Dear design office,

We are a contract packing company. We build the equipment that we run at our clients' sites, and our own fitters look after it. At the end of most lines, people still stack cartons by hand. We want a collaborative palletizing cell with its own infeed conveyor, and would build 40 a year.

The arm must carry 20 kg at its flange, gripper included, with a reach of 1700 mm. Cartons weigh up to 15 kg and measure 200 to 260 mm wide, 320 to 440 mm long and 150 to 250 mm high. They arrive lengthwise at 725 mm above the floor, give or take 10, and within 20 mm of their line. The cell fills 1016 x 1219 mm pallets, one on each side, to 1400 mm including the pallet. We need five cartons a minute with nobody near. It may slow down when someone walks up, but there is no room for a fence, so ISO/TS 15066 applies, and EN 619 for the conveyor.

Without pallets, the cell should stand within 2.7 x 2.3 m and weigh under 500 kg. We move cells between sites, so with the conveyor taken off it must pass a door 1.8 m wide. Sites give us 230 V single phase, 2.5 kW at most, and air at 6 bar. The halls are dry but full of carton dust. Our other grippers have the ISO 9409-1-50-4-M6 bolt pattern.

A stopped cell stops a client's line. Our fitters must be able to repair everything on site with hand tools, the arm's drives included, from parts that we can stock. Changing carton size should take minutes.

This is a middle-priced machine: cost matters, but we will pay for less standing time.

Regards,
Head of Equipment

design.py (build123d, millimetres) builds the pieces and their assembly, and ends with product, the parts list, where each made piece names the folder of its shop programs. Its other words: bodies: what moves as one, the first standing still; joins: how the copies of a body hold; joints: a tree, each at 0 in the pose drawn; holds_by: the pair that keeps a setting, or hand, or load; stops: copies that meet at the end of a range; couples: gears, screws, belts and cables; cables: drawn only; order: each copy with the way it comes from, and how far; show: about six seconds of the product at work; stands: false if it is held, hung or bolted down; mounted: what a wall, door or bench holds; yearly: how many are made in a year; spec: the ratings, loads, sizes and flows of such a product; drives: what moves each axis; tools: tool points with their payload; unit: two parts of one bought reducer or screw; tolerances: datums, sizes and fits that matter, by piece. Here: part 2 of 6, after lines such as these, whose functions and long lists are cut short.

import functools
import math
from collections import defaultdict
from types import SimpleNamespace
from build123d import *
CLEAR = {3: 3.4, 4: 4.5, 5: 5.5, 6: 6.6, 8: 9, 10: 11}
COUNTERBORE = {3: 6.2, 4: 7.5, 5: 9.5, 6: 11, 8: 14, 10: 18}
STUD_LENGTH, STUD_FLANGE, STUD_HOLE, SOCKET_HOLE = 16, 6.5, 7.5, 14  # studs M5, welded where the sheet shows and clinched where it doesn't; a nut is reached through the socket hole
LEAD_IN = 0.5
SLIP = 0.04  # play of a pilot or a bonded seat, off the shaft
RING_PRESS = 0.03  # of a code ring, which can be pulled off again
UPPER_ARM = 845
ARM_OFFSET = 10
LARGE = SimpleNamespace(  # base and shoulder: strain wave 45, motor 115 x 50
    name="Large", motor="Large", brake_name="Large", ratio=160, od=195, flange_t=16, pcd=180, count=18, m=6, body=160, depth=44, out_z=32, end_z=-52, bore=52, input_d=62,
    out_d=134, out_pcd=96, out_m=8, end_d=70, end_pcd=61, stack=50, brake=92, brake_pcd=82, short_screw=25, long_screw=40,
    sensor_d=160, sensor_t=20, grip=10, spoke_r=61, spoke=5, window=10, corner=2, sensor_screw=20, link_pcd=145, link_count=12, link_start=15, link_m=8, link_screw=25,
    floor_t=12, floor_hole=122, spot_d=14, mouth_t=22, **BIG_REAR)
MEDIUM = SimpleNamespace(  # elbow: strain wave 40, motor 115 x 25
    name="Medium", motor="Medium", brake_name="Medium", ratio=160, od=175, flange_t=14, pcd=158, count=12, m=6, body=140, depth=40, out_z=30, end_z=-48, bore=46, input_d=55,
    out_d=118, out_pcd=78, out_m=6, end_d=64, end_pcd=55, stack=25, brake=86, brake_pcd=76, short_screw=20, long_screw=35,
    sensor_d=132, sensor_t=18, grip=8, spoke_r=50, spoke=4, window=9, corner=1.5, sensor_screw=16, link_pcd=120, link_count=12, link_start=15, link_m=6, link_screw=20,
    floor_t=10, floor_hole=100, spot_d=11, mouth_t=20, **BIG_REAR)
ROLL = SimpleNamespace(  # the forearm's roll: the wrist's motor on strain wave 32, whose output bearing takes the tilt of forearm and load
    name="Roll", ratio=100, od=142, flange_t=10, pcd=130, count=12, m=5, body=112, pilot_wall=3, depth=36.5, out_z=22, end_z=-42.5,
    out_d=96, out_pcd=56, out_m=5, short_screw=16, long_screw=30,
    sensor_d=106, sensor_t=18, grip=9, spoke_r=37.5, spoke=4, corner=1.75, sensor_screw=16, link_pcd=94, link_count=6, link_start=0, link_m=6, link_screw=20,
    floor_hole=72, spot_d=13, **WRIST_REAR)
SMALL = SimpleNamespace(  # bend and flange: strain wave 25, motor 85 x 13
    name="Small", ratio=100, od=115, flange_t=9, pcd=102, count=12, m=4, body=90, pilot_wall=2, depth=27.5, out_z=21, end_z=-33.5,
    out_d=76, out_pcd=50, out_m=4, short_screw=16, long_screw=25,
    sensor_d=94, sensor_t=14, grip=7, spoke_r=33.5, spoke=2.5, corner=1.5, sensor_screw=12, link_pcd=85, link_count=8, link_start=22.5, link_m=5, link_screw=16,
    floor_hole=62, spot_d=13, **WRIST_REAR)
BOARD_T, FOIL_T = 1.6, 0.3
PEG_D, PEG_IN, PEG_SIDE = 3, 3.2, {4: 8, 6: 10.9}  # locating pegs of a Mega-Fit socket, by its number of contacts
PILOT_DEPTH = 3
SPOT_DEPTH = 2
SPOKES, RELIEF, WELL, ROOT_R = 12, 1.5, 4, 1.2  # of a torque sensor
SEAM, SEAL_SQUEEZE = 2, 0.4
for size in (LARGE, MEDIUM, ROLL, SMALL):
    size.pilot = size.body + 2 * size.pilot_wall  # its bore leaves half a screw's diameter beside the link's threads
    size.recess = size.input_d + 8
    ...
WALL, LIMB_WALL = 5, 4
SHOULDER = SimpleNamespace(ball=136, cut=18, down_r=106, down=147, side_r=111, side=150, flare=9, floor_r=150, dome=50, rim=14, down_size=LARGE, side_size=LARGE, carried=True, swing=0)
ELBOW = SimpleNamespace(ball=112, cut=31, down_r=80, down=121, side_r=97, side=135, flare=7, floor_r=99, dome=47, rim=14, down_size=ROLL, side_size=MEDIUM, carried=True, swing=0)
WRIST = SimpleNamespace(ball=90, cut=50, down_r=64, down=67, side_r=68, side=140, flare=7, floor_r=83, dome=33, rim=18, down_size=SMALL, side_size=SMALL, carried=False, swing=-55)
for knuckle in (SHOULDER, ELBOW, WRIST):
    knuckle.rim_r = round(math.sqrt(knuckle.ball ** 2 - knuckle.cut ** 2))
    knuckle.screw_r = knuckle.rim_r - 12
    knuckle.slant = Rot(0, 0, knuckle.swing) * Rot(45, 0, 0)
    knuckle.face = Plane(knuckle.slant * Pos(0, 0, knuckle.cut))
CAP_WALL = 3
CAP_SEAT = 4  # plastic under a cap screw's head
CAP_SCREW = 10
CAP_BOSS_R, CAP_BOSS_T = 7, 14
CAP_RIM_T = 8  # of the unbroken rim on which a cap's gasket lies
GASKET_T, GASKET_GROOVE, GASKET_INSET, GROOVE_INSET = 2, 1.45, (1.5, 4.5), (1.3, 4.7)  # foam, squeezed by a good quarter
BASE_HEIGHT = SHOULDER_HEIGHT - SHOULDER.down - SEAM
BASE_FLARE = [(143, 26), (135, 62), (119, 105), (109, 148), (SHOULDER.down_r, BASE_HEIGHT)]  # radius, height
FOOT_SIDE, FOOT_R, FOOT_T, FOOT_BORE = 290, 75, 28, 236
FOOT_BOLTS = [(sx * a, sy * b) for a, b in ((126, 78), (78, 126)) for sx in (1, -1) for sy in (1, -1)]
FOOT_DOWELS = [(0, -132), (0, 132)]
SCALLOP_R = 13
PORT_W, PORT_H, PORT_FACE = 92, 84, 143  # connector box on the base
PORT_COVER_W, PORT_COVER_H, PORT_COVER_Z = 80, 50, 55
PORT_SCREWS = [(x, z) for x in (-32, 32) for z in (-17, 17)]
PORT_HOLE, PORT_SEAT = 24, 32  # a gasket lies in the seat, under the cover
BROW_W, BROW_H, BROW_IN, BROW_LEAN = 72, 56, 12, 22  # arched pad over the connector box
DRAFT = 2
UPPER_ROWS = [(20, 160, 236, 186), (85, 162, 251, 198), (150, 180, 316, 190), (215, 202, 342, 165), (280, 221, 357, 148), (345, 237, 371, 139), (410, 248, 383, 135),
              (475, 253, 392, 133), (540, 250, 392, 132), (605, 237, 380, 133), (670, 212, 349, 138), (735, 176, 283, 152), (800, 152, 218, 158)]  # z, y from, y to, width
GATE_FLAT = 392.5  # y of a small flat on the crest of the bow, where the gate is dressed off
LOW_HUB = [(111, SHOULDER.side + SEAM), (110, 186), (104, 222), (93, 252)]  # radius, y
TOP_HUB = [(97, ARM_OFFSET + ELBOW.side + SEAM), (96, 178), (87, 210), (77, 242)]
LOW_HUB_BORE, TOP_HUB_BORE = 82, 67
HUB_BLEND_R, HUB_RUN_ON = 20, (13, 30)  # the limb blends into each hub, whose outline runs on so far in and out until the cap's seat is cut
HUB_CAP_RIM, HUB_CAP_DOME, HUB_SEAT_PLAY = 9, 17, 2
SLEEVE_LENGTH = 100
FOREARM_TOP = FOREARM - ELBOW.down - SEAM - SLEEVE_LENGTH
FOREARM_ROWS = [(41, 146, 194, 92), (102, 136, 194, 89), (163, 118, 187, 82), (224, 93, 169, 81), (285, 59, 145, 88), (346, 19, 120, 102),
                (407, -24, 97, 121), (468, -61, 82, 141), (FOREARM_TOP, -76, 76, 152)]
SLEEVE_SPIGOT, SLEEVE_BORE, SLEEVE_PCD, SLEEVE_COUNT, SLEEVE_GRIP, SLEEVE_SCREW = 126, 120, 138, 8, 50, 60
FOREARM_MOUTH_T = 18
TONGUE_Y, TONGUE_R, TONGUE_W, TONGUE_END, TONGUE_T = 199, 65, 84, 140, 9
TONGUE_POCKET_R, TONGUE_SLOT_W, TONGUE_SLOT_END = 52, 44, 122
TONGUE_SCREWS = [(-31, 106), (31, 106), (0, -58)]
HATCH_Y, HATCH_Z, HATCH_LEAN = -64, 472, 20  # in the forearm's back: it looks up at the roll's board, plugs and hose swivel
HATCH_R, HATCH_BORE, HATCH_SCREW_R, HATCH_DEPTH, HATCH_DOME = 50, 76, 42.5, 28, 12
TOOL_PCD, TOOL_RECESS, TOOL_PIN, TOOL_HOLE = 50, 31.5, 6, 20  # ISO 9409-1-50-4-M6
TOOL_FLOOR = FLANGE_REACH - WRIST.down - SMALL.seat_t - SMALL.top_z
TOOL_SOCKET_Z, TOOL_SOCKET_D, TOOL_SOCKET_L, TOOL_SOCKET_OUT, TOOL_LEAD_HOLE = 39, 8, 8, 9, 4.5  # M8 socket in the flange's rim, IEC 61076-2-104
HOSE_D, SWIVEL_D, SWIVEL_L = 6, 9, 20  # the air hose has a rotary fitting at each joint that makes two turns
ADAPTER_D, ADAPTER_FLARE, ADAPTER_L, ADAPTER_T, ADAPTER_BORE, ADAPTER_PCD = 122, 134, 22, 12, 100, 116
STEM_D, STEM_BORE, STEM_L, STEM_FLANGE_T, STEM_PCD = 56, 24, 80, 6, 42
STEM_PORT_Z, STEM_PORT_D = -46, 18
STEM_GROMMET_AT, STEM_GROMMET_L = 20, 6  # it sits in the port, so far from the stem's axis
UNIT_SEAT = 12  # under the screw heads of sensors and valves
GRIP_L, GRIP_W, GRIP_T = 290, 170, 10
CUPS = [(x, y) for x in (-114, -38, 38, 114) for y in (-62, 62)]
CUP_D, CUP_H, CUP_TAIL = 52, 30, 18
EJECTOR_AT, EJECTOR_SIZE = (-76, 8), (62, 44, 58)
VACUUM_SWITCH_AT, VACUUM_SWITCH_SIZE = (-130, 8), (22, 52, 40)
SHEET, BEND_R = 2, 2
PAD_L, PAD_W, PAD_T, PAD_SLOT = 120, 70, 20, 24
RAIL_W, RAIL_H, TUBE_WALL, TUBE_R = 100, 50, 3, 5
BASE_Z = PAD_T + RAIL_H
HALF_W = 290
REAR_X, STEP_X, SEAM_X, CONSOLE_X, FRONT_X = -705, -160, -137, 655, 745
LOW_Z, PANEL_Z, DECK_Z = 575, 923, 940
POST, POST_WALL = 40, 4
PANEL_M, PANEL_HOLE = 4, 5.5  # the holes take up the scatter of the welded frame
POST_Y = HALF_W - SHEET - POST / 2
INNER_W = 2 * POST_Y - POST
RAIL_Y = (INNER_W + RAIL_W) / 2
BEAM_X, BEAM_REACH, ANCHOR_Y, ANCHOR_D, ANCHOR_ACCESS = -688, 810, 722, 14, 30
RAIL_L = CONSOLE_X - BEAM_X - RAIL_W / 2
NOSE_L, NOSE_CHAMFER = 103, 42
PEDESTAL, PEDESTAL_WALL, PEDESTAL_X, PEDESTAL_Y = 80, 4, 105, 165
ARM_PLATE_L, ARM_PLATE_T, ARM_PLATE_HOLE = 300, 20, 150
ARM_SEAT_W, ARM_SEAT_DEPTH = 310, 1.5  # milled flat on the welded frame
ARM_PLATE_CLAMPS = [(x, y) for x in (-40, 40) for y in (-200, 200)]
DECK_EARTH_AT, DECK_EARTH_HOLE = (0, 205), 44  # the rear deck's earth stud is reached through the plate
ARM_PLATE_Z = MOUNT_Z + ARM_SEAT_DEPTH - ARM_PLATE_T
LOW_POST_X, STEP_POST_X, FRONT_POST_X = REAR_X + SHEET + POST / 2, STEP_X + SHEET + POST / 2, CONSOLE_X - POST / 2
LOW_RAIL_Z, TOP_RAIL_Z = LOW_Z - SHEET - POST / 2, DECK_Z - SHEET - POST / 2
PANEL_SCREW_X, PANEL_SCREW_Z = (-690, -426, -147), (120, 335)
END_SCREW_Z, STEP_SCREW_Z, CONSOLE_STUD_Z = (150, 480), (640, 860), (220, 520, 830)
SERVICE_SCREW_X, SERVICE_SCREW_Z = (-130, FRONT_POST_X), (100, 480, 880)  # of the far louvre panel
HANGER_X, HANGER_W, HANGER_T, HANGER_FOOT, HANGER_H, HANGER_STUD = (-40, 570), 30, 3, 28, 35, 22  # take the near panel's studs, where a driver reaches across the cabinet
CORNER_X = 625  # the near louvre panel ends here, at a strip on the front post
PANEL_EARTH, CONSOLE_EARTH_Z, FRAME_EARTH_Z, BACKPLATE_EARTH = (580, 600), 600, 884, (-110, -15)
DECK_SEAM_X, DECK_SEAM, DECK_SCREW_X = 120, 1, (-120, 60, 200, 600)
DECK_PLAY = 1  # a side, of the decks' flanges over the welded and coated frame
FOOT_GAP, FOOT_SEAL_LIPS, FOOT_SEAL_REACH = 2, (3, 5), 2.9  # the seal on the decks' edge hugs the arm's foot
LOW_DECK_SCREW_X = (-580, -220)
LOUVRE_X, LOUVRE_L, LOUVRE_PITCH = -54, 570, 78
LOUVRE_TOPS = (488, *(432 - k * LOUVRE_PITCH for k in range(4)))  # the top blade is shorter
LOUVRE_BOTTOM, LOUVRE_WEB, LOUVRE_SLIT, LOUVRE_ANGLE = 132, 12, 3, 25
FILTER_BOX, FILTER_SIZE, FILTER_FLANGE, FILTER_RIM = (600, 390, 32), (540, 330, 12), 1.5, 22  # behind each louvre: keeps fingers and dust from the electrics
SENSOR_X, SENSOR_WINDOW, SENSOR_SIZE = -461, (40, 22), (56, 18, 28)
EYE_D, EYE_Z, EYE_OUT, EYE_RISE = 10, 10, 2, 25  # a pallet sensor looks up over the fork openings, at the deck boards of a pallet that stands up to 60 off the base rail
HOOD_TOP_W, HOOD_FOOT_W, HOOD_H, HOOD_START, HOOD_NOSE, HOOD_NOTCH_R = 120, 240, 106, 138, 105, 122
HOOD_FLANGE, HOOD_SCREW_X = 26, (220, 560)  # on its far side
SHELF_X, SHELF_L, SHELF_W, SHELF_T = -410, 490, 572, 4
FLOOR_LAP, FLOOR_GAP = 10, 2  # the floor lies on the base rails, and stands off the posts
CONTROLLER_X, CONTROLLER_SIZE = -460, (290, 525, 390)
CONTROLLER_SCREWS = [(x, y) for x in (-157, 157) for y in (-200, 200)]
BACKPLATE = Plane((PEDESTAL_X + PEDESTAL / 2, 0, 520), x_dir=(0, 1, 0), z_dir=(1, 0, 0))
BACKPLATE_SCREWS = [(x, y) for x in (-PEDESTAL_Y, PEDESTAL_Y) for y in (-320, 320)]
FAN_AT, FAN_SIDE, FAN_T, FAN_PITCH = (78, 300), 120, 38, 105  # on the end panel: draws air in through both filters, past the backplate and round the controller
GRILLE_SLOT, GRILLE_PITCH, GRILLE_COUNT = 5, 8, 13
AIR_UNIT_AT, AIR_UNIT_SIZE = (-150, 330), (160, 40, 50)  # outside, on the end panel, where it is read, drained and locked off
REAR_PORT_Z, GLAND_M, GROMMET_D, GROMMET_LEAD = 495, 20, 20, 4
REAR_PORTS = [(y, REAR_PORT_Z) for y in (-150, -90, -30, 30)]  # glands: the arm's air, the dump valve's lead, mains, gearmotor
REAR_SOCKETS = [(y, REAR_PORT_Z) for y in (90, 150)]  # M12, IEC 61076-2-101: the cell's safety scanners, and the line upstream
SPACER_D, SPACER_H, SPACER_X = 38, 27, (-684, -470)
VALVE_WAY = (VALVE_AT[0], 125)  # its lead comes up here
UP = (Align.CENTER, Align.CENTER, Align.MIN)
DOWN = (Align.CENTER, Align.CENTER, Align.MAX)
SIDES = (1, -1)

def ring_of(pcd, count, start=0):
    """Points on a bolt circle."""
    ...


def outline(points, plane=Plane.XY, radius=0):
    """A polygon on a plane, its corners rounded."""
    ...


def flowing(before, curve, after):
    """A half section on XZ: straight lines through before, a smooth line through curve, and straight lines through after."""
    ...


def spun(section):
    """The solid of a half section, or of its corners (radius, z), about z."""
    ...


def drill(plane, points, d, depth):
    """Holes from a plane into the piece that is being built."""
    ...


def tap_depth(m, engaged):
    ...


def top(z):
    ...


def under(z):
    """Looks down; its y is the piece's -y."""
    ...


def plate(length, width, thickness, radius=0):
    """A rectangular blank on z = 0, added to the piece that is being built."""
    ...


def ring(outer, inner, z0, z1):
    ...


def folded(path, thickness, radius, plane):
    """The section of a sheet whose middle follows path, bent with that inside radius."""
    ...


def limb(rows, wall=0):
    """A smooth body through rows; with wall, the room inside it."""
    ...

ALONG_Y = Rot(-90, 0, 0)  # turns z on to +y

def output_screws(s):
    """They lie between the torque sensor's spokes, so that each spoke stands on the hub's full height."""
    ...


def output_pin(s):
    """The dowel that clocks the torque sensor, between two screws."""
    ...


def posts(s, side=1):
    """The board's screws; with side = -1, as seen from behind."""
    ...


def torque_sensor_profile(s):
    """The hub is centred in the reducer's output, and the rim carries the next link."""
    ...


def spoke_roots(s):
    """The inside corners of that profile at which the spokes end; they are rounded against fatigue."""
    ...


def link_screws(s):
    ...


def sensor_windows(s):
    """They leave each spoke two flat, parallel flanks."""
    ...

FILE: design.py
def make_torque_sensor(s):
    """Torque bends its tall, thin spokes sideways, to under 100 MPa at the rated load; tilt bends them the stiff way, about the line on which the gauges lie."""
    with BuildPart() as sensor:
        with BuildSketch(Plane.XZ) as section:
            add(outline(torque_sensor_profile(s)))
            fillet([section.vertices().sort_by_distance(corner)[0] for corner in spoke_roots(s)], ROOT_R)
        revolve(axis=Axis.Z)
        extrude(sensor_windows(s), amount=s.hub_z - s.out_z, both=True, mode=Mode.SUBTRACT)
        drill(top(s.hub_z), output_screws(s), CLEAR[s.out_m], s.hub_z - s.out_z)
        drill(top(s.hub_z), output_screws(s), COUNTERBORE[s.out_m], s.hub_z - s.out_z - s.grip)
        drill(top(s.hub_z), output_pin(s), s.pin[0] + 0.1, s.hub_z - s.out_z)
        drill(top(s.top_z), link_screws(s), s.link_m, s.sensor_t - RELIEF)
    return sensor.part


def cable_tube_profile(s):
    """Bonded in the torque sensor, and steadied near its code ring by a bearing in the rotor shaft."""
    c, r, seat, ring_z = 0.3, s.tube / 2, s.tube_seat / 2, s.brake_z - 5.5
    journal, ring_seat, bore = (s.steady[0] - SLIP / 2) / 2, (s.output_ring_bore + RING_PRESS) / 2, s.tube_bore / 2
    neck, shoulder, tail = s.out_z - PILOT_DEPTH - 1, s.steady_z + s.steady[2] + 2, s.steady[0] / 2 - c
    return [(bore, s.tube_top), (seat - c, s.tube_top), (seat, s.tube_top - c), (seat, neck), (r, neck), (r, shoulder), (journal, shoulder), (journal, s.steady_z - 1),
            (tail, s.steady_z - 2), (tail, ring_z), (ring_seat, ring_z), (ring_seat, s.tube_end + c), (ring_seat - c, s.tube_end), (bore, s.tube_end)]


def make_cable_tube(s):
    return spun(cable_tube_profile(s))


def make_drive_board(s):
    """Its parts and sockets face away from the brake; seen from them, the module's y is the board's -y. The leads of motor and brake come round through the notch."""
    with BuildPart() as board:
        with BuildSketch():
            Circle(s.board / 2)
            Circle(s.board_hole / 2, mode=Mode.SUBTRACT)
            with PolarLocations(s.lead_r + s.notch, 1, -s.notch_angle):
                SlotCenterToCenter(2 * s.notch, s.notch, mode=Mode.SUBTRACT)
        extrude(amount=BOARD_T)
        drill(top(BOARD_T), posts(s, -1), 3.2, BOARD_T)
        if s.rear == "Large":
            for name, contacts in (("motor", 6), ("through", 4), ("near", 4)):
                r, angle = s.sockets[name]
                drill(Plane(Rot(0, 0, -angle) * Pos(r - PEG_IN, 0, BOARD_T)), [(0, side * PEG_SIDE[contacts]) for side in SIDES], PEG_D, BOARD_T)
    return board.part


# ================================================================ links: the two ends of a joint, in the module's coordinates
def mouth_room(s, stock=0):
    """The bore that takes a module's pilot."""
    r, face = s.pilot / 2 - stock, -s.seat_t
    lead = [(r, face - LEAD_IN), (r + LEAD_IN, face), (r + LEAD_IN, face + 9)] if not stock else [(r, face + 9)]
    return spun([(0, -s.depth - 7), (r, -s.depth - 7), *lead, (0, face + 9)])


def mouth_screws(s):
    return [p for k, p in enumerate(ring_of(s.pcd, s.count)) if k % 3]


def tap_mouth(s, place):
    drill(Plane(place * Pos(0, 0, -s.seat_t)), mouth_screws(s), s.m, tap_depth(s.m, s.long_screw - s.flange_t - s.seat_t))


def skirt_room(s, radius, stock=0):
    """The hollow over a reducer, with the pilot and the floor that sit on its torque sensor."""
    r, mouth = s.sensor_d / 2 - stock, s.top_z - PILOT_DEPTH
    lead = [(r + LEAD_IN, mouth), (r, mouth + LEAD_IN)] if not stock else [(r, mouth)]
    return spun([(0, s.seam_z - 9), (radius, s.seam_z - 9), (radius, s.flange_t + s.m + 3), (s.sensor_d / 2 + 4, mouth), *lead, (r, s.top_z - stock),
                 (s.floor_hole / 2, s.top_z - stock), (s.floor_hole / 2, s.top_z + s.floor_t + 1), (0, s.top_z + s.floor_t + 1)])


def drill_floor(s, place):
    back = Plane(place * Pos(0, 0, s.top_z + s.floor_t))
    drill(back, link_screws(s), CLEAR[s.link_m], s.floor_t)
    drill(back, link_screws(s), s.spot_d, SPOT_DEPTH)


# ---------------------------------------------------------------- shoulder, elbow and wrist
def down_place(k):
    """The module in line with the lower barrel: under a floor if it carries the knuckle, else in a mouth."""
    if k.carried:
        return Pos(0, 0, -k.down - k.down_size.seam_z)
    return Pos(0, 0, -k.down - k.down_size.seat_t) * Rot(0, 180, 0)


def side_place(k):
    return Pos(0, k.side + k.side_size.seat_t, 0) * ALONG_Y


def barrel(k, radius, length, wall=0, stock=0):
    """A barrel along +z that flares into the ball."""
    r, ball = radius - wall, k.ball - wall
    root = round(math.sqrt(k.ball ** 2 - (radius + k.flare + 5) ** 2))
    neck = min(root + 60, length - 2)
    with BuildSketch(Plane.XZ) as section:
        with BuildLine():
            Polyline((r + k.flare, root), (0, root), (0, length + stock), (r, length + stock), (r, neck))
            TangentArc((r, neck), (r + k.flare, root), tangent=(0, -1))
        make_face()
    return spun(section.sketch)


def knuckle_skin(k, stock=0):
    with BuildPart() as skin:
        add(k.slant * Solid.make_sphere(k.ball))
        add(Rot(180, 0, 0) * barrel(k, k.down_r, k.down, stock=stock))
        add(ALONG_Y * barrel(k, k.side_r, k.side, stock=stock))
        drill(top(-k.down - stock), [(0, 0)], 2 * k.down_r + 4, k.ball)
        split(bisect_by=k.face.offset(stock), keep=Keep.BOTTOM)
    return skin.part


def cap_screws(radius):
    return ring_of(2 * radius, 4, 45)


def knuckle_room(k, stock=0):
    d, s = k.down_size, k.side_size
    floor = -k.down + (d.top_z + d.floor_t - d.seam_z if k.carried else d.mouth_t)
    with BuildPart() as room:
        add(ALONG_Y * barrel(k, k.side_r, k.side - s.mouth_t, WALL))
        split(bisect_by=k.face.offset(-CAP_RIM_T), keep=Keep.BOTTOM)  # the barrel's hollow stays under the cap's rim
        add(k.slant * Solid.make_sphere(k.ball - WALL))
        with Locations((0, 0, floor)):
            Cylinder(k.floor_r, k.ball, align=DOWN, mode=Mode.SUBTRACT)
        drill(k.face.offset(stock + 1), cap_screws(k.screw_r + 3), 2 * CAP_BOSS_R + 6, CAP_BOSS_T + stock + 1)  # bosses for the cap's screws
        add(side_place(k) * mouth_room(s, stock))
        add(down_place(k) * (skirt_room(d, k.down_r - 6, stock) if k.carried else mouth_room(d, stock)))
    return room.part


def make_knuckle(k):
    with BuildPart() as casting:
        add(knuckle_skin(k))
        add(knuckle_room(k), mode=Mode.SUBTRACT)
        tap_mouth(k.side_size, side_place(k))
        (drill_floor if k.carried else tap_mouth)(k.down_size, down_place(k))
        drill(k.face, cap_screws(k.screw_r), 3, tap_depth(3, CAP_SCREW - CAP_SEAT))
    return casting.part


def make_shoulder():
    return make_knuckle(SHOULDER)


def make_elbow():
    return make_knuckle(ELBOW)


def make_wrist():
    return make_knuckle(WRIST)


def dome(radius, rim, height, base=0):
    """A low dome with a steep, rounded rim."""
    with BuildSketch(Plane.XZ) as section:
        with BuildLine():
            Polyline((0, height), (0, base), (radius, base), (radius, 0.4 * rim))
            RadiusArc((radius, 0.4 * rim), (radius - 0.5 * rim, rim), -0.8 * rim)
            TangentArc((0, height), (radius - 0.5 * rim, rim), tangent=(1, 0))
        make_face()
    return spun(section.sketch)


def make_cap(radius, rim, height, screw_r):
    """A joint's cap, on four sunk screws."""
    with BuildPart() as hollow:
        add(dome(radius - CAP_WALL - 1, rim - CAP_WALL, height - CAP_WALL, -1))
        drill(top(height), cap_screws(screw_r + 2), 2 * CAP_BOSS_R + 4, height + 1)  # pillars
    with BuildPart() as cap:
        add(dome(radius, rim, height))
        add(hollow.part, mode=Mode.SUBTRACT)
        add(spun(ring(*(2 * (radius - inset) for inset in GROOVE_INSET), 0, GASKET_GROOVE)), mode=Mode.SUBTRACT)
        drill(top(height), cap_screws(screw_r), CLEAR[3], height)
        drill(top(height), cap_screws(screw_r), COUNTERBORE[3], height - CAP_SEAT)
    return cap.part


def make_gasket(radius):
    return spun(ring(*(2 * (radius - inset) for inset in GASKET_INSET), GASKET_GROOVE - GASKET_T, GASKET_GROOVE))


def make_knuckle_cap(k):
    return make_cap(k.rim_r, k.rim, k.dome, k.screw_r)


# ---------------------------------------------------------------- base
BASE_MODULE = Pos(0, 0, BASE_HEIGHT + LARGE.seat_t)
PORT = Plane((0, -PORT_FACE, PORT_COVER_Z), x_dir=(1, 0, 0), z_dir=(0, -math.cos(math.radians(DRAFT)), math.sin(math.radians(DRAFT))))

BROW = Plane((0, BROW_IN - PORT_FACE, PORT_H - 6), x_dir=(1, 0, 0), z_dir=(0, -math.cos(math.radians(BROW_LEAN)), math.sin(math.radians(BROW_LEAN))))


def base_skin(stock=0):
    with BuildPart() as skin:
        with BuildSketch(top(-stock)):
            RectangleRounded(FOOT_SIDE, FOOT_SIDE, FOOT_R)
        extrude(amount=FOOT_T + stock, taper=DRAFT)
        revolve(flowing([(0, BASE_FLARE[0][1])], BASE_FLARE, [*([(SHOULDER.down_r - 0.2, BASE_HEIGHT + stock)] if stock else []), (0, BASE_HEIGHT + stock)]), Axis.Z)
        with Locations(*[(x, y, FOOT_T) for x, y in FOOT_BOLTS]):
            Cone(SCALLOP_R, SCALLOP_R + 4, 100, align=UP, mode=Mode.SUBTRACT)
        with BuildSketch(PORT):
            with Locations((0, -PORT_COVER_Z + 8)):
                Trapezoid(PORT_W + 4, PORT_H - 8, 90 - DRAFT, align=(Align.CENTER, Align.MIN))
            fillet(vertices().group_by(Axis.Y)[-1], 12)
        extrude(amount=-36, dir=(0, -1, 0.1))
        with BuildSketch(BROW):
            Trapezoid(BROW_W, BROW_H, 90 - 3 * DRAFT, align=(Align.CENTER, Align.MIN))
            fillet(vertices().group_by(Axis.Y)[-1], BROW_W / 3)
        extrude(amount=-24, dir=(0, -1, 0.1))
    return skin.part


def base_room(stock=0):
    ceiling = BASE_HEIGHT - LARGE.mouth_t
    inside = [(BASE_FLARE[1][0] - 16, FOOT_T + 6), *((r - 7, z) for r, z in BASE_FLARE[2:4]), (SHOULDER.down_r - 6, ceiling)]
    with BuildPart() as room:
        revolve(flowing([(0, -9), (FOOT_BORE / 2, -9), (FOOT_BORE / 2, FOOT_T)], inside, [(0, ceiling)]), Axis.Z)
        add(BASE_MODULE * mouth_room(LARGE, stock))
    return room.part


def make_arm_base():
    with BuildPart() as base:
        add(base_skin())
        add(base_room(), mode=Mode.SUBTRACT)
        tap_mouth(LARGE, BASE_MODULE)
        drill(top(FOOT_T), FOOT_BOLTS, CLEAR[10], FOOT_T)
        drill(top(FOOT_T), FOOT_BOLTS, COUNTERBORE[10], SPOT_DEPTH)
        drill(under(0), FOOT_DOWELS, TOOL_PIN + 0.1, 8)
        drill(PORT, [(0, 0)], PORT_HOLE, 40)
        drill(PORT, [(0, 0)], PORT_SEAT, GASKET_GROOVE)
        drill(PORT, PORT_SCREWS, 4, tap_depth(4, 6))
    return base.part


def make_port_cover():
    with BuildPart() as cover:
        plate(PORT_COVER_W, PORT_COVER_H, SHEET, 8)
        drill(top(SHEET), PORT_SCREWS, CLEAR[4], SHEET)
    return cover.part


# ---------------------------------------------------------------- upper arm: z along it, y along the shoulder's axis
HUBS = [SimpleNamespace(z=0, size=LARGE, shape=LOW_HUB, bore=LOW_HUB_BORE, module=side_place(SHOULDER)),
        SimpleNamespace(z=UPPER_ARM, size=MEDIUM, shape=TOP_HUB, bore=TOP_HUB_BORE, module=Pos(0, ARM_OFFSET, UPPER_ARM) * side_place(ELBOW))]
for hub in HUBS:
    hub.place = Pos(0, 0, hub.z) * ALONG_Y
    hub.cap_r, hub.end = hub.shape[-1]
    hub.screw_r = hub.bore + 3.5
    hub.floor = hub.module.position.Y + hub.size.top_z + hub.size.floor_t


def hub_body(shape, stock=0):
    (r0, y0), (r1, y1) = shape[0], shape[-1]
    return spun(flowing([(0, y0 - stock), *([(r0, y0 - stock)] if stock else [])], shape, [*([(r1, y1 + stock)] if stock else []), (0, y1 + stock)]))


def upper_arm_skin(stock=0):
    with BuildPart() as skin:
        add(limb(UPPER_ROWS))
        for hub in HUBS:
            add(hub.place * hub_body([*hub.shape, (hub.cap_r - HUB_RUN_ON[0], hub.end + HUB_RUN_ON[1])], stock))
        bow = faces().sort_by(SortBy.AREA)[-1]
        fillet(bow.edges().sort_by(SortBy.LENGTH)[:-1], HUB_BLEND_R)
    return skin.part


def upper_arm_room(stock=0):
    with BuildPart() as room:
        add(limb(UPPER_ROWS, LIMB_WALL))
        low = HUBS[0]  # the wall runs on under and round its cap's seat, which is sunk into the limb
        add(low.place * spun(ring(2 * (low.cap_r + HUB_SEAT_PLAY + WALL), 0, low.end - CAP_RIM_T, low.end + 30)), mode=Mode.SUBTRACT)
        for hub in HUBS:
            skirt = hub.size.od / 2 + 2.5
            wall = [(0, 0), (skirt + 7, 0), (skirt + 7, hub.shape[1][1] + 4), (hub.size.sensor_d / 2 + 8, hub.floor), (0, hub.floor)]
            add(hub.place * spun(wall), mode=Mode.SUBTRACT)
            add(hub.module * skirt_room(hub.size, skirt, stock))
            add(hub.place * spun(ring(2 * hub.bore, 0, hub.floor, hub.end + 9)))
    return room.part


def make_upper_arm():
    with BuildPart() as arm:
        add(upper_arm_skin())
        add(upper_arm_room(), mode=Mode.SUBTRACT)
        split(bisect_by=Plane((0, GATE_FLAT, 0), z_dir=(0, 1, 0)), keep=Keep.BOTTOM)
        for hub in HUBS:
            drill_floor(hub.size, hub.module)
            drill(Plane(hub.place * Pos(0, 0, hub.end + HUB_RUN_ON[1])), [(0, 0)], 2 * (hub.cap_r + HUB_SEAT_PLAY), HUB_RUN_ON[1])  # the cap's seat
            drill(Plane(hub.place * Pos(0, 0, hub.end)), cap_screws(hub.screw_r), 3, tap_depth(3, CAP_SCREW - CAP_SEAT))
    return arm.part


def make_hub_cap(hub):
    return make_cap(hub.cap_r + 1, HUB_CAP_RIM, HUB_CAP_DOME, hub.screw_r)


# ---------------------------------------------------------------- forearm: origin at the wrist's centre, z toward the elbow, y along the bend axis
SLEEVE_MODULE = Pos(0, 0, SLEEVE_LENGTH + ROLL.seat_t)
SLEEVE_SCREWS = ring_of(SLEEVE_PCD, SLEEVE_COUNT)
TONGUE = Plane((0, TONGUE_Y, 0), x_dir=(-1, 0, 0), z_dir=(0, 1, 0))
HATCH = Plane(Pos(0, HATCH_Y, HATCH_Z) * Rot(90 + HATCH_LEAN, 0, 0))
FOREARM_HUB = [(WRIST.side_r, WRIST.side + SEAM), (WRIST.side_r, 166), (TONGUE_R + 1, TONGUE_Y)]


def sleeve_profile():
    c, bore, spigot = LEAD_IN, ROLL.pilot / 2, (SLEEVE_SPIGOT - 2 * SLIP) / 2
    return [(bore + c, SLEEVE_LENGTH), (ELBOW.down_r, SLEEVE_LENGTH), (ELBOW.down_r, SLEEVE_LENGTH - 30), (FOREARM_ROWS[-1][2], 0), (spigot, 0), (spigot, -PILOT_DEPTH + c),
            (spigot - c, -PILOT_DEPTH), (SLEEVE_BORE / 2, -PILOT_DEPTH), (SLEEVE_BORE / 2, SLEEVE_LENGTH - ROLL.mouth_t), (bore, SLEEVE_LENGTH - ROLL.mouth_t), (bore, SLEEVE_LENGTH - c)]


def make_roll_housing():
    with BuildPart() as sleeve:
        revolve(outline(sleeve_profile(), Plane.XZ), Axis.Z)
        tap_mouth(ROLL, SLEEVE_MODULE)
        drill(top(SLEEVE_LENGTH), SLEEVE_SCREWS, CLEAR[5], SLEEVE_LENGTH)
        drill(top(SLEEVE_LENGTH), SLEEVE_SCREWS, COUNTERBORE[5], SLEEVE_LENGTH - SLEEVE_GRIP)
    return sleeve.part


def tongue_slot(width, start, end, plane):
    with BuildSketch(plane) as sketch:
        with Locations((0, (start + end) / 2)):
            SlotOverall(end - start, width, rotation=90)
    return sketch.sketch


def forearm_skin(stock=0):
    with BuildPart() as skin:
        add(limb(FOREARM_ROWS))
        add(ALONG_Y * hub_body(FOREARM_HUB, stock))
        extrude(tongue_slot(TONGUE_W + 2, 0, TONGUE_END + 1, TONGUE.offset(stock)), amount=-38 - stock)
        with Locations(HATCH.offset(stock)):
            Cylinder(HATCH_R + 1, HATCH_DEPTH + stock, align=DOWN)
    return skin.part


def forearm_room(stock=0):
    floor = side_place(WRIST).position.Y + SMALL.top_z + SMALL.floor_t
    bore, mouth = SLEEVE_SPIGOT / 2 - stock, FOREARM_TOP - FOREARM_MOUTH_T
    lead = [(bore, FOREARM_TOP - LEAD_IN), (bore + LEAD_IN, FOREARM_TOP), (bore + LEAD_IN, FOREARM_TOP + 9)] if not stock else [(bore, FOREARM_TOP + 9)]
    with BuildPart() as room:
        add(limb(FOREARM_ROWS, LIMB_WALL))
        split(bisect_by=top(WRIST.side_r + 2), keep=Keep.TOP)
        split(bisect_by=top(mouth), keep=Keep.BOTTOM)
        add(spun([(0, mouth - 1), (bore, mouth - 1), *lead, (0, FOREARM_TOP + 9)]))
        add(side_place(WRIST) * skirt_room(SMALL, SMALL.od / 2 + 3, stock))
        add(ALONG_Y * spun(ring(2 * TONGUE_POCKET_R, 0, floor, TONGUE_Y + 9)))
        extrude(tongue_slot(TONGUE_SLOT_W - 8, 0, TONGUE_SLOT_END - 10, TONGUE.offset(9)), amount=floor - TONGUE_Y - 9)  # cable way to the hub
        extrude(tongue_slot(TONGUE_SLOT_W, WRIST.side_r + 4, TONGUE_SLOT_END, TONGUE.offset(9)), amount=-40)
        with Locations((0, floor, WRIST.side_r + 2)):
            Box(TONGUE_SLOT_W - 8, 10, TONGUE_SLOT_W / 2, align=UP)  # no fin is left between the two
        with Locations(HATCH.offset(9)):
            Cylinder(HATCH_BORE / 2, HATCH_DEPTH + 9, align=DOWN)
    return room.part


def make_forearm():
    with BuildPart() as arm:
        add(forearm_skin())
        add(forearm_room(), mode=Mode.SUBTRACT)
        drill_floor(SMALL, side_place(WRIST))
        drill(Plane(ALONG_Y * Pos(0, 0, FOREARM_HUB[0][1])), [(0, 0)], 2 * WRIST.side_r + 4, 5)  # the rim is faced
        drill(top(FOREARM_TOP), SLEEVE_SCREWS, 5, tap_depth(5, SLEEVE_SCREW - SLEEVE_GRIP))
        drill(TONGUE, TONGUE_SCREWS, 3, tap_depth(3, CAP_SCREW - CAP_SEAT))
        drill(HATCH, cap_screws(HATCH_SCREW_R), 3, tap_depth(3, CAP_SCREW - CAP_SEAT))
    return arm.part


def make_forearm_cap():
    return make_cap(HATCH_R, HUB_CAP_RIM, HATCH_DOME, HATCH_SCREW_R)


def tongue_outline(*insets):
    """The cover's outline, so far inside its edge; with two insets, the band between them."""
    with BuildSketch() as sketch:
        for inset, mode in zip(insets, (Mode.ADD, Mode.SUBTRACT)):
            Circle(TONGUE_R - inset, mode=mode)
            add(tongue_slot(TONGUE_W - 2 * inset, inset, TONGUE_END - inset, Plane.XY), mode=mode)
    return sketch.sketch


def make_tongue_gasket():
    with BuildPart() as gasket:
        extrude(Pos(0, 0, GASKET_GROOVE) * tongue_outline(*GASKET_INSET), amount=-GASKET_T)
    return gasket.part


def make_tongue_cover():
    with BuildPart() as cover:
        extrude(tongue_outline(0), amount=TONGUE_T)
        chamfer(cover.faces().sort_by(Axis.Z)[-1].edges(), 2.5)
        extrude(tongue_outline(*GROOVE_INSET), amount=GASKET_GROOVE, mode=Mode.SUBTRACT)
        with BuildSketch(top(TONGUE_T)):  # a crescent each side of the tongue
            for start in (155, 295):
                SlotArc(Edge.make_circle(TONGUE_R - 14, start_angle=start, end_angle=start + 90), 11)
        extrude(amount=CAP_WALL - TONGUE_T, mode=Mode.SUBTRACT)
        extrude(tongue_slot(TONGUE_SLOT_W, -34, TONGUE_SLOT_END, Plane.XY), amount=TONGUE_T - CAP_WALL, mode=Mode.SUBTRACT)
        drill(top(TONGUE_T), TONGUE_SCREWS, CLEAR[3], TONGUE_T)
        drill(top(TONGUE_T), TONGUE_SCREWS, COUNTERBORE[3], TONGUE_T - CAP_SEAT)
    return cover.part


# ---------------------------------------------------------------- tool flange, in its module's coordinates
TOOL_SCREWS = ring_of(TOOL_PCD, 4, 45)
TOOL_FACE = SMALL.top_z + TOOL_FLOOR
TOOL_SOCKET = Plane((1 - WRIST.down_r, 0, TOOL_SOCKET_Z), x_dir=(0, 1, 0), z_dir=(-1, 0, 0))


def tool_flange_profile():
    s, c, skirt = SMALL, LEAD_IN, SMALL.od / 2 + 2
    return [(skirt, s.seam_z), (WRIST.down_r, s.seam_z), (WRIST.down_r, TOOL_FACE - 16), (ADAPTER_D / 2, TOOL_FACE), (TOOL_RECESS / 2 + c, TOOL_FACE), (TOOL_RECESS / 2, TOOL_FACE - c),
            (TOOL_RECESS / 2, TOOL_FACE - 6), (TOOL_HOLE / 2, TOOL_FACE - 6), (TOOL_HOLE / 2, s.top_z), (s.sensor_d / 2, s.top_z), (s.sensor_d / 2, s.top_z - PILOT_DEPTH + c),
            (s.sensor_d / 2 + c, s.top_z - PILOT_DEPTH), (skirt, s.top_z - PILOT_DEPTH)]


def make_tool_flange():
    with BuildPart() as flange:
        revolve(outline(tool_flange_profile(), Plane.XZ), Axis.Z)
        drill(top(TOOL_FACE), link_screws(SMALL), CLEAR[5], TOOL_FLOOR)
        drill(top(TOOL_FACE), link_screws(SMALL), COUNTERBORE[5], TOOL_FLOOR - 5.5)
        drill(top(TOOL_FACE), TOOL_SCREWS, 6, TOOL_FLOOR)
        drill(top(TOOL_FACE), ring_of(TOOL_PCD, 1), TOOL_PIN, 6.5)
        drill(TOOL_SOCKET.offset(1), [(0, 0)], TOOL_SOCKET_D, TOOL_SOCKET_L + 1)
        with Locations(TOOL_SOCKET.offset(-TOOL_SOCKET_L)):
            Cone(0, TOOL_SOCKET_D / 2, 0.3 * TOOL_SOCKET_D, align=DOWN, mode=Mode.SUBTRACT)  # the drill's point
        drill(TOOL_SOCKET, [(0, 0)], TOOL_LEAD_HOLE, WRIST.down_r - TOOL_HOLE / 2)
    return flange.part


def make_tool_socket():
    """Pressed in to the floor of its seat."""
    r = TOOL_SOCKET_D / 2
    return spun([(0, -TOOL_SOCKET_L), (r - 0.4, -TOOL_SOCKET_L), (r + 0.01, 1 - TOOL_SOCKET_L), (r + 0.01, 0.5), (5, 0.5), (5, 2.5), (r, 2.5), (r, TOOL_SOCKET_OUT), (0, TOOL_SOCKET_OUT)])


CABLE_BEND = 3.3  # in diameters


def make_hose_swivel():
    """Its halves turn on a ball race; they are drawn as one, and the hose as running through."""
    return spun(ring(SWIVEL_D, HOSE_D, 0, SWIVEL_L))


def make_hose_elbow():
    """The same for a hose that comes up the z axis and leaves along x."""
    with BuildPart() as elbow:
        with BuildSketch():
            Circle(SWIVEL_D / 2)
            Circle(HOSE_D / 2, mode=Mode.SUBTRACT)
        revolve(axis=Axis((CABLE_BEND * HOSE_D, 0, 0), (0, 1, 0)), revolution_arc=90)
    return elbow.part


# ================================================================ gripper
ADAPTER_SCREWS = ring_of(ADAPTER_PCD, 4)
STEM_SCREWS = ring_of(STEM_PCD, 4, 45)


def adapter_profile():
    c, pilot = LEAD_IN, (TOOL_RECESS - SLIP) / 2
    return [(TOOL_HOLE / 2, 4), (pilot - c, 4), (pilot, 4 - c), (pilot, 0), (ADAPTER_D / 2, 0), (ADAPTER_FLARE / 2, 14 - ADAPTER_L), (ADAPTER_FLARE / 2, -ADAPTER_L),
            (ADAPTER_BORE / 2 + c, -ADAPTER_L), (ADAPTER_BORE / 2, c - ADAPTER_L), (ADAPTER_BORE / 2, -ADAPTER_T), (TOOL_HOLE / 2, -ADAPTER_T)]


def make_gripper_adapter():
    with BuildPart() as adapter:
        revolve(outline(adapter_profile(), Plane.XZ), Axis.Z)
        drill(top(0), TOOL_SCREWS, CLEAR[6], ADAPTER_T)
        drill(top(0), ring_of(TOOL_PCD, 1), TOOL_PIN + 0.1, ADAPTER_T)
        drill(under(-ADAPTER_L), ADAPTER_SCREWS, 6, tap_depth(6, 10))
    return adapter.part


def stem_profile():
    c, pilot = LEAD_IN, ADAPTER_BORE / 2 - SLIP
    return [(STEM_BORE / 2, 2), (pilot - c, 2), (pilot, 2 - c), (pilot, 0), (ADAPTER_FLARE / 2 - 2, 0), (ADAPTER_FLARE / 2 - 2, -STEM_FLANGE_T), (STEM_D / 2 + 4, -STEM_FLANGE_T),
            (STEM_D / 2, -STEM_FLANGE_T - 4), (STEM_D / 2, -STEM_L), (STEM_BORE / 2, -STEM_L)]


def make_gripper_stem():
    with BuildPart() as stem:
        revolve(outline(stem_profile(), Plane.XZ), Axis.Z)
        drill(top(0), ADAPTER_SCREWS, CLEAR[6], STEM_FLANGE_T)
        drill(under(-STEM_L), STEM_SCREWS, 6, tap_depth(6, 10))
        drill(Plane.YZ, [(0, STEM_PORT_Z)], STEM_PORT_D, STEM_D / 2 + 1)  # the hose leaves here
    return stem.part

def make_stem_grommet():
    """Seals the port round the hose, and with it the wrist; it is drawn as it stands free, and port and hose each squeeze it."""
    return spun(ring(STEM_PORT_D + 2 * SEAL_SQUEEZE, HOSE_D - 2 * SEAL_SQUEEZE, 0, STEM_GROMMET_L))


def unit_screws(at, size):
    """Two screws on the long middle line of a small bought unit."""
    dx, dy = (size[0] / 2 - 8, 0) if size[0] > size[1] else (0, size[1] / 2 - 8)
    return [(at[0] + side * dx, at[1] + side * dy) for side in SIDES]


def make_gripper_plate():
    with BuildPart() as base:
        plate(GRIP_L, GRIP_W, GRIP_T, 12)
        with BuildSketch():
            with Locations((88, 0)):
                RectangleRounded(84, 80, 10)
        extrude(amount=GRIP_T, mode=Mode.SUBTRACT)
        drill(top(GRIP_T), STEM_SCREWS, CLEAR[6], GRIP_T)
        drill(top(GRIP_T), CUPS, 10, GRIP_T)
        drill(top(GRIP_T), unit_screws(EJECTOR_AT, EJECTOR_SIZE) + unit_screws(VACUUM_SWITCH_AT, VACUUM_SWITCH_SIZE), 4, GRIP_T)
    return base.part


def make_suction_cup():
    """Bellows cup on a hollow M10 holder, whose hose tail stands above the plate."""
    r = CUP_D / 2
    return spun([(2, CUP_TAIL), (3.5, CUP_TAIL), (3.5, GRIP_T), (5, GRIP_T), (5, 0), (9, 0), (9, -7), (r - 2, -12), (r - 9, -16), (r - 1, -20), (r - 9, -24), (r, -CUP_H),
                 (r - 3, -CUP_H), (r - 12, -24), (r - 12, -12), (2, -9)])


def make_small_unit(size):
    """A sensor, valve or ejector: a rounded block with two sunk screw holes."""
    with BuildPart() as unit:
        plate(*size, 3)
        chamfer(unit.faces().sort_by(Axis.Z)[-1].edges(), 1.5)
        drill(top(size[2]), unit_screws((0, 0), size), CLEAR[4], size[2])
        drill(top(size[2]), unit_screws((0, 0), size), COUNTERBORE[4], size[2] - UNIT_SEAT)
    return unit.part


def tube(width, height, wall, length):
    """A length of rectangular tube, added to the piece that is being built."""
    with BuildSketch() as section:
        RectangleRounded(width, height, wall + 2)
        RectangleRounded(width - 2 * wall, height - 2 * wall, 2, mode=Mode.SUBTRACT)
    extrude(section.sketch, amount=length)


def across(points, d, width=POST):
    """Holes along y through both walls, at (x, z), so that one piece serves left and right."""
    drill(Plane.XZ.offset(width / 2), points, d, width)


def into(side, points, d, width=POST, wall=POST_WALL):
    """Holes through the wall on that side of x, at (y, z)."""
    drill(Plane.YZ.offset(side * (width - wall) / 2 + wall / 2), points, d, wall)


def service_holes(x):
    """For the far louvre panel's screws."""
    drill(Plane.XZ.offset(POST_WALL - POST / 2), [(x, z - BASE_Z) for z in SERVICE_SCREW_Z], PANEL_M, POST_WALL)


def make_tube(width, height, length):
    with BuildPart() as bar:
        tube(width, height, TUBE_WALL, length)
    return bar.part


def make_outrigger_beam():
    with BuildPart() as beam:
        tube(RAIL_W, RAIL_H, TUBE_WALL, 2 * BEAM_REACH)
        anchors = [(0, BEAM_REACH + side * ANCHOR_Y) for side in SIDES]
        drill(Plane.XZ.offset(RAIL_H / 2), anchors, ANCHOR_D, TUBE_WALL)
        drill(Plane.XZ.offset(TUBE_WALL - RAIL_H / 2), anchors, ANCHOR_ACCESS, TUBE_WALL)  # an anchor's nut goes through in its socket, and bears on the lower wall
    return beam.part


def make_beam_cap():
    with BuildPart() as cap:
        plate(RAIL_W, RAIL_H, TUBE_WALL, TUBE_R)
    return cap.part


PALLET_SENSORS = [(SENSOR_X, side * (SHELF_W - SENSOR_SIZE[1]) / 2) for side in SIDES]


def make_pallet_sensor():
    """Its eye looks along +y, and upward."""
    with BuildPart() as sensor:
        add(make_small_unit(SENSOR_SIZE))
        with Locations(Pos(0, SENSOR_SIZE[1] / 2, EYE_Z) * Rot(EYE_RISE - 90, 0, 0) * Pos(0, 0, EYE_OUT)):
            Cylinder(EYE_D / 2, EYE_D, align=DOWN)
    return sensor.part


def make_base_rail():
    with BuildPart() as rail:
        tube(RAIL_W, RAIL_H, TUBE_WALL, RAIL_L)
        across([(y - RAIL_Y, x - BEAM_X - RAIL_W / 2) for x, y in unit_screws(PALLET_SENSORS[0], SENSOR_SIZE)], CLEAR[6], RAIL_H)  # room for the sensor's screws, and drains
    return rail.part


def make_cross_member():
    return make_tube(RAIL_W, RAIL_H, INNER_W)


def make_tie():
    return make_tube(POST, POST, INNER_W)


def make_rail_nose():
    w = RAIL_W / 2
    with BuildPart() as nose:
        extrude(outline([(0, w), (0, -w), (NOSE_L - NOSE_CHAMFER, -w), (NOSE_L, NOSE_CHAMFER - w), (NOSE_L, w - 10), (NOSE_L - 10, w)]), amount=RAIL_H, dir=(0, 0, 1))
    return nose.part


def make_floor_pad():
    """Its slot, for an anchor, opens toward +y."""
    with BuildPart() as pad:
        plate(PAD_L, PAD_W, PAD_T, 8)
        with BuildSketch():
            with Locations((0, PAD_W / 2)):
                SlotCenterToCenter(PAD_W, PAD_SLOT, rotation=90)
        extrude(amount=PAD_T, mode=Mode.SUBTRACT)
    return pad.part


def make_pedestal_post():
    with BuildPart() as post:
        tube(PEDESTAL, PEDESTAL, PEDESTAL_WALL, ARM_PLATE_Z - BASE_Z)
        into(1, [(0, z - BASE_Z) for z in (FRAME_EARTH_Z, *(BACKPLATE.origin.Z + y for _, y in BACKPLATE_SCREWS[:2]))], PANEL_M, PEDESTAL, PEDESTAL_WALL)
    return post.part


ARM_SEAT = top(ARM_PLATE_T - ARM_SEAT_DEPTH)


def arm_plate_blank():
    with BuildPart() as blank:
        plate(ARM_PLATE_L, INNER_W, ARM_PLATE_T, 5)
        drill(top(ARM_PLATE_T), [(0, 0)], ARM_PLATE_HOLE, ARM_PLATE_T)
        drill(top(ARM_PLATE_T), ARM_PLATE_CLAMPS, CLEAR[6], ARM_PLATE_T)
        drill(top(ARM_PLATE_T), [DECK_EARTH_AT], DECK_EARTH_HOLE, ARM_PLATE_T)
    return blank.part


def make_arm_plate():
    with BuildPart() as base:
        add(arm_plate_blank())
        with Locations(ARM_SEAT):
            Box(ARM_PLATE_L, ARM_SEAT_W, ARM_SEAT_DEPTH, align=UP, mode=Mode.SUBTRACT)
        drill(ARM_SEAT, FOOT_BOLTS, 10, ARM_PLATE_T)
        drill(ARM_SEAT, FOOT_DOWELS, TOOL_PIN, 6.5)
    return base.part


def make_low_post():
    with BuildPart() as post:
        tube(POST, POST, POST_WALL, LOW_RAIL_Z - POST / 2 - BASE_Z)
        across([(PANEL_SCREW_X[0] - LOW_POST_X, z - BASE_Z) for z in PANEL_SCREW_Z], PANEL_M)
        into(-1, [(0, z - BASE_Z) for z in END_SCREW_Z], PANEL_M)
    return post.part


def make_step_post():
    with BuildPart() as post:
        tube(POST, POST, POST_WALL, TOP_RAIL_Z - POST / 2 - BASE_Z)
        across([(PANEL_SCREW_X[2] - STEP_POST_X, z - BASE_Z) for z in (*PANEL_SCREW_Z, LOW_RAIL_Z)], PANEL_M)
        service_holes(SERVICE_SCREW_X[0] - STEP_POST_X)
        into(-1, [(0, z - BASE_Z) for z in STEP_SCREW_Z], PANEL_M)
    return post.part


def make_front_post():
    with BuildPart() as post:
        tube(POST, POST, POST_WALL, TOP_RAIL_Z - POST / 2 - BASE_Z)
        service_holes(SERVICE_SCREW_X[1] - FRONT_POST_X)
        for side, d in zip(SIDES, (STUD_HOLE, SOCKET_HOLE)):
            into(side, [(0, z - BASE_Z) for z in CONSOLE_STUD_Z], d)
    return post.part


def make_low_rail():
    """Its x is up in the frame."""
    start = REAR_X + SHEET
    with BuildPart() as rail:
        tube(POST, POST, POST_WALL, STEP_X - REAR_X)
        across([(0, x - start) for x in PANEL_SCREW_X[:2]], PANEL_M)
        into(1, [(0, x - start) for x in LOW_DECK_SCREW_X], PANEL_M)
    return rail.part


def make_top_rail():
    start = STEP_X + SHEET
    with BuildPart() as rail:
        tube(POST, POST, POST_WALL, CONSOLE_X - start)
        into(1, [(0, x - start) for x in DECK_SCREW_X], PANEL_M)
    return rail.part


def make_shelf():
    with BuildPart() as shelf:
        plate(SHELF_L, SHELF_W, SHELF_T, 3)
        drill(top(SHELF_T), [(CONTROLLER_X - SHELF_X + x, y) for x, y in CONTROLLER_SCREWS], 4, SHELF_T)
        drill(top(SHELF_T), [p for x, y in PALLET_SENSORS for p in unit_screws((x - SHELF_X, y), SENSOR_SIZE)], 4, SHELF_T)
    return shelf.part


PEDESTALS = [(x, side * PEDESTAL_Y) for x in (-PEDESTAL_X, PEDESTAL_X) for side in SIDES]


def make_cabinet_floor():
    """Closes the cabinet from the shelf to the console's front."""
    narrow, wide, steps = INNER_W / 2 - FLOOR_GAP, INNER_W / 2 + FLOOR_LAP, (STEP_POST_X + POST / 2 + 3 * FLOOR_GAP, FRONT_POST_X - POST / 2 - 3 * FLOOR_GAP)
    half = [(SHELF_X + SHELF_L / 2 + 1, narrow), (steps[0], narrow), (steps[0], wide), (steps[1], wide), (steps[1], narrow), (FRONT_X - SHEET - 1, narrow)]
    with BuildPart() as floor:
        add(make_flat(half + [(x, -y) for x, y in half[::-1]], SHEET))
        for post in PEDESTALS:
            window(top(SHEET), post, (PEDESTAL + 4 * FLOOR_GAP,) * 2, 8, SHEET)
    return floor.part


HANGER_PATH = [(HANGER_FOOT, HANGER_T / 2), (HANGER_T / 2, HANGER_T / 2), (HANGER_T / 2, HANGER_H)]  # XZ


def make_panel_hanger():
    """Its foot is welded on a rail, and the panel lies on x = 0."""
    with BuildPart() as hanger:
        extrude(folded(HANGER_PATH, HANGER_T, HANGER_T, Plane.XZ), amount=HANGER_W / 2, both=True)
        drill(Plane.YZ.offset(HANGER_T), [(0, HANGER_STUD)], STUD_HOLE, HANGER_T)
    return hanger.part


# ================================================================ panels: side panels lie with the cell's x and z as their x and y
PANEL_SCREWS = [(x, z) for x in PANEL_SCREW_X[::2] for z in PANEL_SCREW_Z] + [(x, LOW_RAIL_Z) for x in PANEL_SCREW_X]
END_SCREWS = [(side * POST_Y, z) for side in SIDES for z in END_SCREW_Z]
STEP_SCREWS = [(side * POST_Y, z) for side in SIDES for z in STEP_SCREW_Z]
LOW_DECK_SCREWS = [(x, side * POST_Y) for side in SIDES for x in LOW_DECK_SCREW_X]
DECK_SCREWS = [(x, side * POST_Y) for side in SIDES for x in DECK_SCREW_X]
SERVICE_SCREWS = [(x, z) for x in SERVICE_SCREW_X for z in SERVICE_SCREW_Z]
SPACERS = [(x, side * POST_Y) for side in SIDES for x in SPACER_X]
INSIDE_Y = HALF_W - SHEET
SPACER_NOTCH, NOTCH_FOAM_T = (SPACER_D + 14, 2 * (INSIDE_Y - POST_Y) + SPACER_D + 10), 10
SENSOR_FOAM_T = INSIDE_Y - SHELF_W / 2  # as squeezed between a pallet sensor and its panel
LOUVRE_ROOTS = [*(z + LOUVRE_WEB for z in LOUVRE_TOPS[1:]), LOUVRE_BOTTOM]
LOUVRE_KNEE = 4  # from a blade's root to the middle of its bend
NEAR_OUTLINE, FAR_OUTLINE = ([(SEAM_X, BASE_Z), (end - 1, BASE_Z), (end - 1, PANEL_Z), (STEP_X, PANEL_Z), (STEP_X, LOW_Z + 1), (SEAM_X, LOW_Z + 1)] for end in (CORNER_X, CONSOLE_X))
LOUVRE_MIDDLE = (LOUVRE_X + LOUVRE_L / 2, (LOUVRE_BOTTOM + LOUVRE_TOPS[0]) / 2)
FILTER_STUDS = [(x * (FILTER_SIZE[0] + FILTER_RIM) / 2, y * FILTER_SIZE[1] / 3) for x in SIDES for y in SIDES]


def oblong(x0, x1, y0, y1):
    return [(x0, y0), (x1, y0), (x1, y1), (x0, y1)]


def make_flat(corners, thickness, holes=(), radius=0):
    """A flat piece on z = 0; holes are pairs of points and their diameter."""
    with BuildPart() as flat:
        extrude(outline(corners, radius=radius), amount=thickness, dir=(0, 0, 1))
        for points, d in holes:
            drill(top(thickness), points, d, thickness)
    return flat.part


def window(plane, at, size, radius, depth):
    """A rounded opening from a plane into the piece that is being built."""
    with BuildSketch(plane) as opening:
        with Locations(at):
            RectangleRounded(*size, radius)
    extrude(opening.sketch, amount=-depth, mode=Mode.SUBTRACT)


def make_rear_side_panel():
    with BuildPart() as panel:
        add(make_flat(oblong(REAR_X, SEAM_X - 1, BASE_Z, LOW_Z), SHEET, [(PANEL_SCREWS, PANEL_HOLE)]))
        window(top(SHEET), (SENSOR_X, BASE_Z + 5 + SENSOR_WINDOW[1] / 2), SENSOR_WINDOW, 3, SHEET)
    return panel.part


def make_sensor_foam():
    """Frames the window between a pallet sensor's face and the panel, and stands on the base rail."""
    half, high = SENSOR_SIZE[0] / 2, SHELF_T + SENSOR_SIZE[2]
    with BuildPart() as foam:
        add(make_flat(oblong(SENSOR_X - half, SENSOR_X + half, BASE_Z, BASE_Z + high), SENSOR_FOAM_T))
        window(top(SENSOR_FOAM_T), (SENSOR_X, BASE_Z + 5 + SENSOR_WINDOW[1] / 2), SENSOR_WINDOW, 3, SENSOR_FOAM_T)
    return foam.part


def make_louvre_panel(corners, inward, screws=()):
    """Five blades, lanced on three sides and bent toward inward (1 or -1 along z)."""
    lean = math.radians(LOUVRE_ANGLE)
    with BuildPart() as panel:
        add(make_flat(corners, SHEET, [(screws, PANEL_HOLE)] if screws else ()))
        for root, edge in zip(LOUVRE_ROOTS, LOUVRE_TOPS):
            extrude(outline(oblong(LOUVRE_X, LOUVRE_X + LOUVRE_L, root, edge)), amount=SHEET, dir=(0, 0, 1), mode=Mode.SUBTRACT)
            knee, length = root + LOUVRE_KNEE, edge - LOUVRE_SLIT - root - LOUVRE_KNEE
            path = [(root, SHEET / 2), (knee, SHEET / 2), (knee + length * math.cos(lean), SHEET / 2 + inward * length * math.sin(lean))]
            extrude(folded(path, SHEET, BEND_R, Plane.YZ.offset(LOUVRE_X + LOUVRE_SLIT)), amount=LOUVRE_L - 2 * LOUVRE_SLIT, dir=(1, 0, 0))
    return panel.part


def make_near_louvre_panel():
    return make_louvre_panel(NEAR_OUTLINE, -1)


def make_far_louvre_panel():
    """Comes off from outside, and opens the electrics and the nuts of console and near panel."""
    return make_louvre_panel(FAR_OUTLINE, 1, SERVICE_SCREWS)


def make_corner_strip():
    return make_flat(oblong(CORNER_X, CONSOLE_X - 1, BASE_Z, PANEL_Z), SHEET)


def make_filter_box():
    """A pan on z = 0, whose four rims are welded round a louvre."""
    long, wide, deep = FILTER_BOX
    with BuildPart() as box:
        for span, other, plane in ((long, wide, Plane.XZ), (wide, long, Plane.YZ)):
            side = (span - SHEET) / 2
            extrude(folded([(-side, deep), (-side, SHEET / 2), (side, SHEET / 2), (side, deep)], SHEET, BEND_R, plane), amount=other / 2 - BEND_R - SHEET, both=True)
        window(top(SHEET), (0, 0), FILTER_SIZE[:2], 6, SHEET)
        drill(top(SHEET), FILTER_STUDS, 5, SHEET)
    return box.part


def make_filter():
    """A mat between two wire meshes, in a flanged frame."""
    with BuildPart() as cassette:
        plate(*(side + 2 * FILTER_RIM for side in FILTER_SIZE[:2]), FILTER_FLANGE, 4)
        plate(*FILTER_SIZE, 4)
        drill(top(FILTER_FLANGE), FILTER_STUDS, STUD_HOLE, FILTER_FLANGE)
    return cassette.part


FAN_SCREWS = [(x * FAN_PITCH / 2, y * FAN_PITCH / 2) for x in SIDES for y in SIDES]
FAN_BORE = FAN_SIDE - 6


def make_end_panel():
    holes = [(END_SCREWS, PANEL_HOLE), (REAR_PORTS + REAR_SOCKETS, GLAND_M + 0.5),
             ([(FAN_AT[0] + x, FAN_AT[1] + y) for x, y in FAN_SCREWS] + unit_screws(AIR_UNIT_AT, AIR_UNIT_SIZE), CLEAR[4])]
    with BuildPart() as panel:
        add(make_flat(oblong(-INSIDE_Y, INSIDE_Y, BASE_Z, LOW_Z - SHEET), SHEET, holes))
        with BuildSketch():  # the fan's grille
            for y in ((k - (GRILLE_COUNT - 1) / 2) * GRILLE_PITCH for k in range(GRILLE_COUNT)):
                with Locations((FAN_AT[0], FAN_AT[1] + y)):
                    SlotOverall(round(math.sqrt(FAN_BORE ** 2 - 4 * y ** 2)), GRILLE_SLOT)
        extrude(amount=SHEET, mode=Mode.SUBTRACT)
    return panel.part


def make_step_panel():
    return make_flat(oblong(-INSIDE_Y, INSIDE_Y, LOW_Z, DECK_Z - SHEET - BEND_R), SHEET, [(STEP_SCREWS, PANEL_HOLE)])


def make_low_deck():
    with BuildPart() as cover:
        add(make_flat(oblong(REAR_X, STEP_X + SHEET, -INSIDE_Y, INSIDE_Y), SHEET, [(LOW_DECK_SCREWS, PANEL_HOLE), ([VALVE_WAY], GROMMET_D)]))
        for x, y in SPACERS:  # notches round the table's spacers and their welds
            window(top(SHEET), (x, math.copysign(INSIDE_Y, y)), SPACER_NOTCH, 4, SHEET)
    return cover.part


def make_notch_foam(x):
    """Fills the notch round the inner half of the spacer at x; z = 0 lies on the low rail."""
    with BuildPart() as foam:
        with BuildSketch():
            with Locations((x, INSIDE_Y)):
                RectangleRounded(*SPACER_NOTCH, 4)
            with Locations((REAR_X, 0)):
                Rectangle(STEP_X - REAR_X, POST_Y, align=(Align.MIN, Align.MIN), mode=Mode.INTERSECT)
            with Locations((x, POST_Y)):
                Circle(SPACER_D / 2, mode=Mode.SUBTRACT)
        extrude(amount=NOTCH_FOAM_T)
    return foam.part


# Folded pieces: the path is the middle of the sheet on the plane named with it.
MID_Y = HALF_W - SHEET / 2
DECK_Y = MID_Y + DECK_PLAY
DECK_PATH = [(-DECK_Y, PANEL_Z + 0.5), (-DECK_Y, DECK_Z - SHEET / 2), (DECK_Y, DECK_Z - SHEET / 2), (DECK_Y, PANEL_Z + 0.5)]  # YZ


DECK_OPENING, DECK_OPENING_R = FOOT_SIDE + 2 * FOOT_GAP, FOOT_R + FOOT_GAP
HOOD_SCREWS = [(x, (HOOD_FOOT_W + HOOD_FLANGE) / 2 + BEND_R) for x in HOOD_SCREW_X]


def deck(start, end):
    extrude(folded(DECK_PATH, SHEET, BEND_R, Plane.YZ.offset(start)), amount=end - start, dir=(1, 0, 0))
    window(top(DECK_Z), (0, 0), (DECK_OPENING, DECK_OPENING), DECK_OPENING_R, SHEET)


def make_rear_deck():
    with BuildPart() as cover:
        deck(STEP_X, DECK_SEAM_X - DECK_SEAM / 2)
        drill(top(DECK_Z), [p for p in DECK_SCREWS if p[0] < DECK_SEAM_X], PANEL_HOLE, SHEET)
    return cover.part
